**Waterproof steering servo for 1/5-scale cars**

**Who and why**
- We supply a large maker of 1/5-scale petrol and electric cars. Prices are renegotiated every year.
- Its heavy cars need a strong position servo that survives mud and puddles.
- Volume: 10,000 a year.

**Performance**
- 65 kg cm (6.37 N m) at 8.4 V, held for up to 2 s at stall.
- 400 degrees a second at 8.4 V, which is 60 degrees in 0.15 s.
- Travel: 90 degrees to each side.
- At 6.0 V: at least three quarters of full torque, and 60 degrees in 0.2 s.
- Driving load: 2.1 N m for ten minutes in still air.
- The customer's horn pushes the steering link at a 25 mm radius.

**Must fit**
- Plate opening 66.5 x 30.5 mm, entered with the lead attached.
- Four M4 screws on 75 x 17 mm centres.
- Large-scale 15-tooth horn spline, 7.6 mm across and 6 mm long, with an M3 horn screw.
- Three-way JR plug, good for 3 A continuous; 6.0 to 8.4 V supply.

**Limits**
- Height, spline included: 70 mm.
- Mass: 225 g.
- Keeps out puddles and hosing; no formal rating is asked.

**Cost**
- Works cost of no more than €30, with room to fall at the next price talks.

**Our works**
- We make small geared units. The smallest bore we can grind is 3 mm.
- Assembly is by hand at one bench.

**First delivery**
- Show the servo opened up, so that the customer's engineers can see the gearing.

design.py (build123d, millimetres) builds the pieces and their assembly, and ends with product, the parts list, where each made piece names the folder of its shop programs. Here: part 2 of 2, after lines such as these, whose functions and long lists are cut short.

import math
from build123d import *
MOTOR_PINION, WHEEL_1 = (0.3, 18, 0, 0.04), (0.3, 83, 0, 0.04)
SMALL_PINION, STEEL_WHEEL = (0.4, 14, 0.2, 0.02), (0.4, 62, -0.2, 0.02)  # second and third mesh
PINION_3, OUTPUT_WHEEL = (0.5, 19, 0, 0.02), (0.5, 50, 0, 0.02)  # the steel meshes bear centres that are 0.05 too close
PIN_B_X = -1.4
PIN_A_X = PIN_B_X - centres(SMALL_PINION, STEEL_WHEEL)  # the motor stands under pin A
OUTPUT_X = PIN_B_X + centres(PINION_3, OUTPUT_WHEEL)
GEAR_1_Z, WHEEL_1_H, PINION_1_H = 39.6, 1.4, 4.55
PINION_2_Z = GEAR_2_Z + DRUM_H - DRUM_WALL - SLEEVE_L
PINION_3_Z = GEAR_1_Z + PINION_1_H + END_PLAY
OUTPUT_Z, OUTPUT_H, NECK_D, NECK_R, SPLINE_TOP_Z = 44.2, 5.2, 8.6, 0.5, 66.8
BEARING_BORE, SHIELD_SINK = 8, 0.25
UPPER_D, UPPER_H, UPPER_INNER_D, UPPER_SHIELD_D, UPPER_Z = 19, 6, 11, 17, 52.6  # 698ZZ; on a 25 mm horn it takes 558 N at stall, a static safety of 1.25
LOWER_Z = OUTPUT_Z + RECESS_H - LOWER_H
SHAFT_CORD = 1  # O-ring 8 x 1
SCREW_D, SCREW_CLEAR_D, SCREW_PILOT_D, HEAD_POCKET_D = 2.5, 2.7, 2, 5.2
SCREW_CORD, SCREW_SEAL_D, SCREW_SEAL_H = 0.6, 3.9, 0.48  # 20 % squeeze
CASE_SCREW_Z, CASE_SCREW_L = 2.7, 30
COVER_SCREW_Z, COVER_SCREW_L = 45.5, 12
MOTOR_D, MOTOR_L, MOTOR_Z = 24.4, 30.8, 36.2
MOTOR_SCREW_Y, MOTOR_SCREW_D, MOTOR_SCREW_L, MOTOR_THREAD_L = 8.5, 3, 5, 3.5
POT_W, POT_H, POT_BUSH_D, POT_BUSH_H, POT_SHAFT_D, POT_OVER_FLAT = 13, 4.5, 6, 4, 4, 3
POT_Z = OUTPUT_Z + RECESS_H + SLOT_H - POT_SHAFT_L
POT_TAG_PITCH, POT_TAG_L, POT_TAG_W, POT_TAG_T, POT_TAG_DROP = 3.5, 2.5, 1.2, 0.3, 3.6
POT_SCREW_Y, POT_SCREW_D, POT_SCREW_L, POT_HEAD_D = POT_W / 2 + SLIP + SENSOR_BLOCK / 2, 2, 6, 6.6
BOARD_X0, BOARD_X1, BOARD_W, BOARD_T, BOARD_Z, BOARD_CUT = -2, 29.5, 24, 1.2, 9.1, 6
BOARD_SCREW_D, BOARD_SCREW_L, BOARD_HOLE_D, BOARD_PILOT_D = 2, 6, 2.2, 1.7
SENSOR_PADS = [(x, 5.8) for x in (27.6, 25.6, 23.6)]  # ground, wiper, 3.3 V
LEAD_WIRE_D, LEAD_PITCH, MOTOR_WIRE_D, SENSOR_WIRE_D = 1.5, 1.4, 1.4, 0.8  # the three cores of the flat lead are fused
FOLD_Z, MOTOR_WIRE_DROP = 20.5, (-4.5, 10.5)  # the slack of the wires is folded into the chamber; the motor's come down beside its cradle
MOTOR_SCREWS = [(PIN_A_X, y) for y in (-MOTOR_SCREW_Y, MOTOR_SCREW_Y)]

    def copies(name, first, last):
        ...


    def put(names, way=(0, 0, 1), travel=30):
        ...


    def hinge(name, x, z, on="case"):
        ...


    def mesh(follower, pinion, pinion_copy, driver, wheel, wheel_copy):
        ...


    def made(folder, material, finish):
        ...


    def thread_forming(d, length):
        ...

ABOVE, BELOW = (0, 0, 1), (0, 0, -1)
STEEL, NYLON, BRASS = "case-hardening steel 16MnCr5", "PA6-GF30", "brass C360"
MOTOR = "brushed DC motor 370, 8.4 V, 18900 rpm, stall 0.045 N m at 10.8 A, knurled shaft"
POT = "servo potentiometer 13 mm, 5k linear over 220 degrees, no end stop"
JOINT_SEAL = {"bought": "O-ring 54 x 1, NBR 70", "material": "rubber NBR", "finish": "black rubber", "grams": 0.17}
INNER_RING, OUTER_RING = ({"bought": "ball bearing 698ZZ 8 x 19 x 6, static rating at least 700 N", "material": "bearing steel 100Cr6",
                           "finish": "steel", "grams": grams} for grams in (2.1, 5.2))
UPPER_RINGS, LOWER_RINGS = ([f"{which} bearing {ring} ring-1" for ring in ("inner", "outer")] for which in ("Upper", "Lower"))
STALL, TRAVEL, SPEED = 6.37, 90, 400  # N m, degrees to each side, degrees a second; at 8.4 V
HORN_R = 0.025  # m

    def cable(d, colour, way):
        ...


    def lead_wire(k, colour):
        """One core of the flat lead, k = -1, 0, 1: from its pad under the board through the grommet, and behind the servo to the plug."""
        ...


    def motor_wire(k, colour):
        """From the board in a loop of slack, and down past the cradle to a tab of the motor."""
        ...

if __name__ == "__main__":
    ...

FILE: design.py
    def sensor_wire(k, colour):
        """From the board up to a tag of the potentiometer, with a fold of slack so that the bottom cover can be laid beside the case."""
        (x, y), tag_x, tag_z = SENSOR_PADS[k + 1], OUTPUT_X - POT_W / 2 - POT_TAG_L / 2, POT_Z - POT_TAG_DROP
        r, lane, high, low = (x - tag_x) / 4, y + (k + 1) * 1.5 * SENSOR_WIRE_D, FOLD_Z, FOLD_Z - 2.5
        return cable(SENSOR_WIRE_D, colour, [
            ((x, y, BOARD_Z + BOARD_T), ABOVE), ((x, lane, high), ABOVE), ((x - r, lane, high + r), (-1, 0, 0)), ((x - 2 * r, lane, high), BELOW), ((x - 2 * r, lane, low), BELOW),
            ((x - 3 * r, lane, low - r), (-1, 0, 0)), ((tag_x, lane, low), ABOVE), ((tag_x, k * POT_TAG_PITCH, tag_z), ABOVE)])

    product = {
        "name": "Waterproof 65 kg cm RC steering servo, top cover off",
        "yearly": 10000,
        "pieces": {
            "Middle case": made("middle_case", "aluminium 6063-T6", "#1274f2 anodised aluminium"),
            "Bottom cover": made("bottom_cover", NYLON, "#161616 plastic"),
            "Gear deck": made("gear_deck", NYLON, "#161616 plastic"),
            "Top cover": made("top_cover", NYLON, "#161616 plastic"),
            "Lead grommet": made("lead_grommet", "rubber NBR", "black rubber"),
            "Motor pinion": made("motor_pinion", BRASS, "brass"),
            "First wheel": made("first_wheel", BRASS, "brass"),
            "First pinion": made("first_pinion", STEEL, "steel"),
            "Second wheel": made("second_wheel", STEEL, "steel"),
            "Second pinion": made("second_pinion", STEEL, "steel"),
            "Third wheel": made("third_wheel", STEEL, "steel"),
            "Third pinion": made("third_pinion", STEEL, "steel"),
            "Output gear": made("output_gear", STEEL, "nickel-plated steel"),
            "Deck bush": made("deck_bush", BRASS, "brass"),
            "Cover bush A": made("cover_bush_a", BRASS, "brass"),
            "Cover bush B": made("cover_bush_b", BRASS, "brass"),
            "Control board": made("control_board", "FR4", "red plastic"),
            "Motor": {"bought": MOTOR, "material": "steel", "finish": "zinc steel", "grams": 52,
                      "threads": [{"male": False, "d": MOTOR_SCREW_D, "pitch": 0.5, "from": [0, y, 0], "to": [0, y, -MOTOR_THREAD_L]} for _, y in MOTOR_SCREWS]},
            "Motor shaft": {"bought": MOTOR, "material": "steel", "finish": "steel", "grams": 0.9},  # the armature is weighed with the can
            "Potentiometer": {"bought": POT, "material": "PBT-GF30", "finish": "black plastic", "grams": 1.8},
            "Potentiometer shaft": {"bought": POT, "material": "acetal (POM)", "finish": "black plastic", "grams": 0.3},
            "Upper bearing inner ring": INNER_RING,
            "Upper bearing outer ring": OUTER_RING,
            "Lower bearing inner ring": INNER_RING,
            "Lower bearing outer ring": OUTER_RING,
            "Pin A": {"bought": "hardened dowel pin 3 m6 x 12, steel, ISO 8734", "material": "hardened steel, 60 HRC", "finish": "ground steel", "grams": 0.66},
            "Pin B": {"bought": "hardened dowel pin 3 m6 x 18, steel, ISO 8734", "material": "hardened steel, 60 HRC", "finish": "ground steel", "grams": 1},
            "Case screw": {"bought": f"TAPPING {SCREW_D}x{CASE_SCREW_L}"},
            "Cover screw": {"bought": f"TAPPING {SCREW_D}x{COVER_SCREW_L}"},
            "Board screw": {"bought": f"TAPPING {BOARD_SCREW_D}x{BOARD_SCREW_L}"},
            "Motor screw": {"bought": f"ISO7045 M{MOTOR_SCREW_D}x{MOTOR_SCREW_L}", "finish": "blackened steel"},  # set with thread-locker
            "Sensor screw": {"bought": "washer-head thread-forming screw 2 x 6, cross recess", "material": "steel", "finish": "zinc steel", "grams": 0.4,
                             "threads": thread_forming(POT_SCREW_D, POT_SCREW_L)},
            "Shaft seal": {"bought": f"ORING {BEARING_BORE}x{SHAFT_CORD}"},
            "Screw seal": {"bought": f"ORING {SCREW_D}x{SCREW_CORD}"},
            "Case seal": JOINT_SEAL,
            "Cover seal": JOINT_SEAL,
            "Ear grommet": {"bought": "servo mounting grommet for a 6.6 mm hole, 4 mm panel", "material": "rubber NBR", "finish": "black rubber", "grams": 0.2},
            "Eyelet": {"bought": "servo mounting eyelet for M4, brass", "material": "brass", "finish": "brass", "grams": 0.25},
            "Lead tie": {"bought": "nylon cable tie, 2.5 wide, closed on the flat lead", "material": "pa66", "finish": "natural white nylon", "grams": 0.3},
            "Plug": {"bought": "JR servo plug for 8.4 V DC power and signal, 3-way, 2.54 mm, keyed, on a 20 AWG lead", "material": "PA6", "finish": "black plastic", "grams": 0.6},
        },
        "bodies": {
            "case": ["Middle case-1"],
            "output": ["Output gear-1", "Potentiometer shaft-1", LOWER_RINGS[1], UPPER_RINGS[0], "Shaft seal-1"],
            "upper ring": [UPPER_RINGS[1]],  # free on its balls until the top cover holds it
            "gear 3": ["Third wheel-1", "Third pinion-1"],
            "gear 2": ["Second wheel-1", "Second pinion-1"],
            "gear 1": ["First wheel-1", "First pinion-1"],
            "motor": ["Motor shaft-1", "Motor pinion-1"],
        },
        "joins": [
            ["Deck bush-1", "Gear deck-1", "press"], ["Pin B-1", "Deck bush-1", "press"],
            ["Pin A-1", "Gear deck-1", "press"],  # a push fit; the floor of its hole and the top cover shut it in
            ["Motor pinion-1", "Motor shaft-1", "press"],
            # teeth carry the torque of these three, and a bush's flange or the tower keeps each wheel on its shoulder
            ["First pinion-1", "First wheel-1", "press"], ["Second pinion-1", "Second wheel-1", "press"], ["Third pinion-1", "Third wheel-1", "press"],
            [LOWER_RINGS[1], "Output gear-1", "press"], ["Lead grommet-1", "Bottom cover-1", "snap"],
            ["Cover bush A-1", "Top cover-1", "press"], ["Cover bush B-1", "Top cover-1", "press"],
            ["Shaft seal-1", "Output gear-1", "press"], ["Cover seal-1", "Gear deck-1", "press"],
            *([f"Screw seal-{k + 4}", f"Cover screw-{k}", "press"] for k in range(1, 5)),
            *([f"Eyelet-{k}", f"Ear grommet-{k}", "press"] for k in range(1, 5)),
        ],
        "joints": [{**hinge("output", OUTPUT_X, LOWER_Z), "range": [-TRAVEL, TRAVEL]},  # the controller limits the travel
                   hinge("gear 3", PIN_B_X, PINION_3_Z), hinge("gear 2", PIN_A_X, PINION_2_Z), hinge("gear 1", PIN_B_X, GEAR_1_Z), hinge("motor", PIN_A_X, MOTOR_Z),
                   hinge("upper ring", OUTPUT_X, UPPER_Z, on="output")],
        # the meshes and pins run in grease
        "couples": [mesh("gear 3", PINION_3, "Third pinion-1", "output", OUTPUT_WHEEL, "Output gear-1"),
                    mesh("gear 2", SMALL_PINION, "Second pinion-1", "gear 3", STEEL_WHEEL, "Third wheel-1"),
                    mesh("gear 1", SMALL_PINION, "First pinion-1", "gear 2", STEEL_WHEEL, "Second wheel-1"),
                    mesh("motor", MOTOR_PINION, "Motor pinion-1", "gear 1", WHEEL_1, "First wheel-1")],
        "drives": [{"joint": "output", "by": ["Motor-1", "Motor shaft-1"], "rated": 2.1, "peak": STALL, "speed": SPEED, "brake": False}],
        "tools": [{"on": "Output gear-1", "at": [OUTPUT_X, 0, SPLINE_TOP_Z], "payload_kg": round(STALL / HORN_R / 9.81)}],  # it lifts nothing: this is its pull at stall on a horn
        # Supply: 6.0 to 8.4 V from the receiver, by the red and brown cores of the lead to J1; no stop button, the supply is the stop.
        # The plug bears 3 A for good: the rated torque takes 2.8 A, and the 8.5 A of stall flow for 2 s at most.
        # 3.3 V, 20 mA: regulator U3, for the controller U1, the thermistor and the potentiometer.
        # Motor: red and black wires from M1, H-bridge Q1 to Q4. Each gate has its own output of driver U2 or U4 and its own pin of U1, which leaves 0.5 us of dead time.
        # Heat: 6 W at the rated torque pass through the cradle into the case, which sheds 0.1 W/K in still air, so that torque is held for ten minutes, or half of the time.
        # U1 reads the current on shunt R6 and holds it to 8.5 A, and to 2.8 A after 2 s; it cuts the drive to a fifth while thermistor R8, beside the motor, is over 70 C.
        # Potentiometer: black, white and red wires from J2; the wiper goes to U1's converter. Pulse input: orange core, J1 to U1.
        "cables": [*(lead_wire(k, colour) for k, colour in zip((-1, 0, 1), ("#5a3018 plastic", "red plastic", "orange plastic"))),
                   *(motor_wire(k, colour) for k, colour in enumerate(("red plastic", "black plastic"))),
                   *(sensor_wire(k, colour) for k, colour in zip((-1, 0, 1), ("black plastic", "white plastic", "red plastic")))],
        "beside": ["Top cover-1", *copies("Cover screw", 1, 4), *copies("Screw seal", 5, 8)],
        "order": [
            put("Gear deck-1"), put("Deck bush-1"), put(["Pin A-1", "Pin B-1"]),
            {"group": "motor", "steps": [put(["Motor-1", "Motor shaft-1"]), put("Motor pinion-1")]},
            put("@motor", BELOW), put(copies("Motor screw", 1, 2)),
            put(["Potentiometer-1", "Potentiometer shaft-1"], BELOW), put(copies("Sensor screw", 1, 2), BELOW),
            put("Case seal-2", BELOW, 40), put("Middle case-1", BELOW, 40),
            # the lead is soldered to the board on the bench, the wires of motor and potentiometer while the cover lies beside the case
            {"group": "bottom", "steps": [put("Bottom cover-1"), put("Lead grommet-1", (-1, 0, 0), 10), {"put": ["Lead tie-1"], "in_place": "tied"},
                                          put("Control board-1"), put(copies("Board screw", 1, 2)), put("Case seal-1")]},
            put("@bottom", BELOW),
            put(copies("Screw seal", 1, 4), BELOW), put(copies("Case screw", 1, 4), BELOW, 40),
            {"group": "gear 1", "steps": [put("First wheel-1"), put("First pinion-1")]}, put("@gear 1"),
            {"group": "gear 2", "steps": [put("Second wheel-1"), put("Second pinion-1")]}, put("@gear 2"),
            # the output gear slides onto its boss, and is turned until its slot drops over the sensor's shaft
            {"group": "output", "steps": [put("Output gear-1"), put(LOWER_RINGS, BELOW)]}, put("@output"),
            {"group": "gear 3", "steps": [put("Third wheel-1"), put("Third pinion-1", BELOW)]}, put("@gear 3"),
            put(UPPER_RINGS), put("Shaft seal-1"), put("Cover seal-1"), put("Plug-1"),
            {"group": "top", "steps": [put("Top cover-1"), put(["Cover bush A-1", "Cover bush B-1"], BELOW), put(copies("Ear grommet", 1, 4)),
                                       put(copies("Eyelet", 1, 4), BELOW)]},
            put("@top"),
            *(step for k in range(1, 5) for step in (
                {"group": f"cover screw {k}", "steps": [put(f"Cover screw-{k}"), put(f"Screw seal-{k + 4}", BELOW, 15)]}, put(f"@cover screw {k}"))),
        ],
        "show": [{"move": {"output": TRAVEL}, "seconds": 1.5}, {"move": {"output": -TRAVEL}, "seconds": 2.5},
                 {"move": {"output": 30}, "seconds": 1.5}, {"move": {"output": 0}, "seconds": 0.8}],
        "spec": {"grams": 208, "volts": 8.4, "loads": [{"joint": "output", "newton_metres": STALL}]},
    }
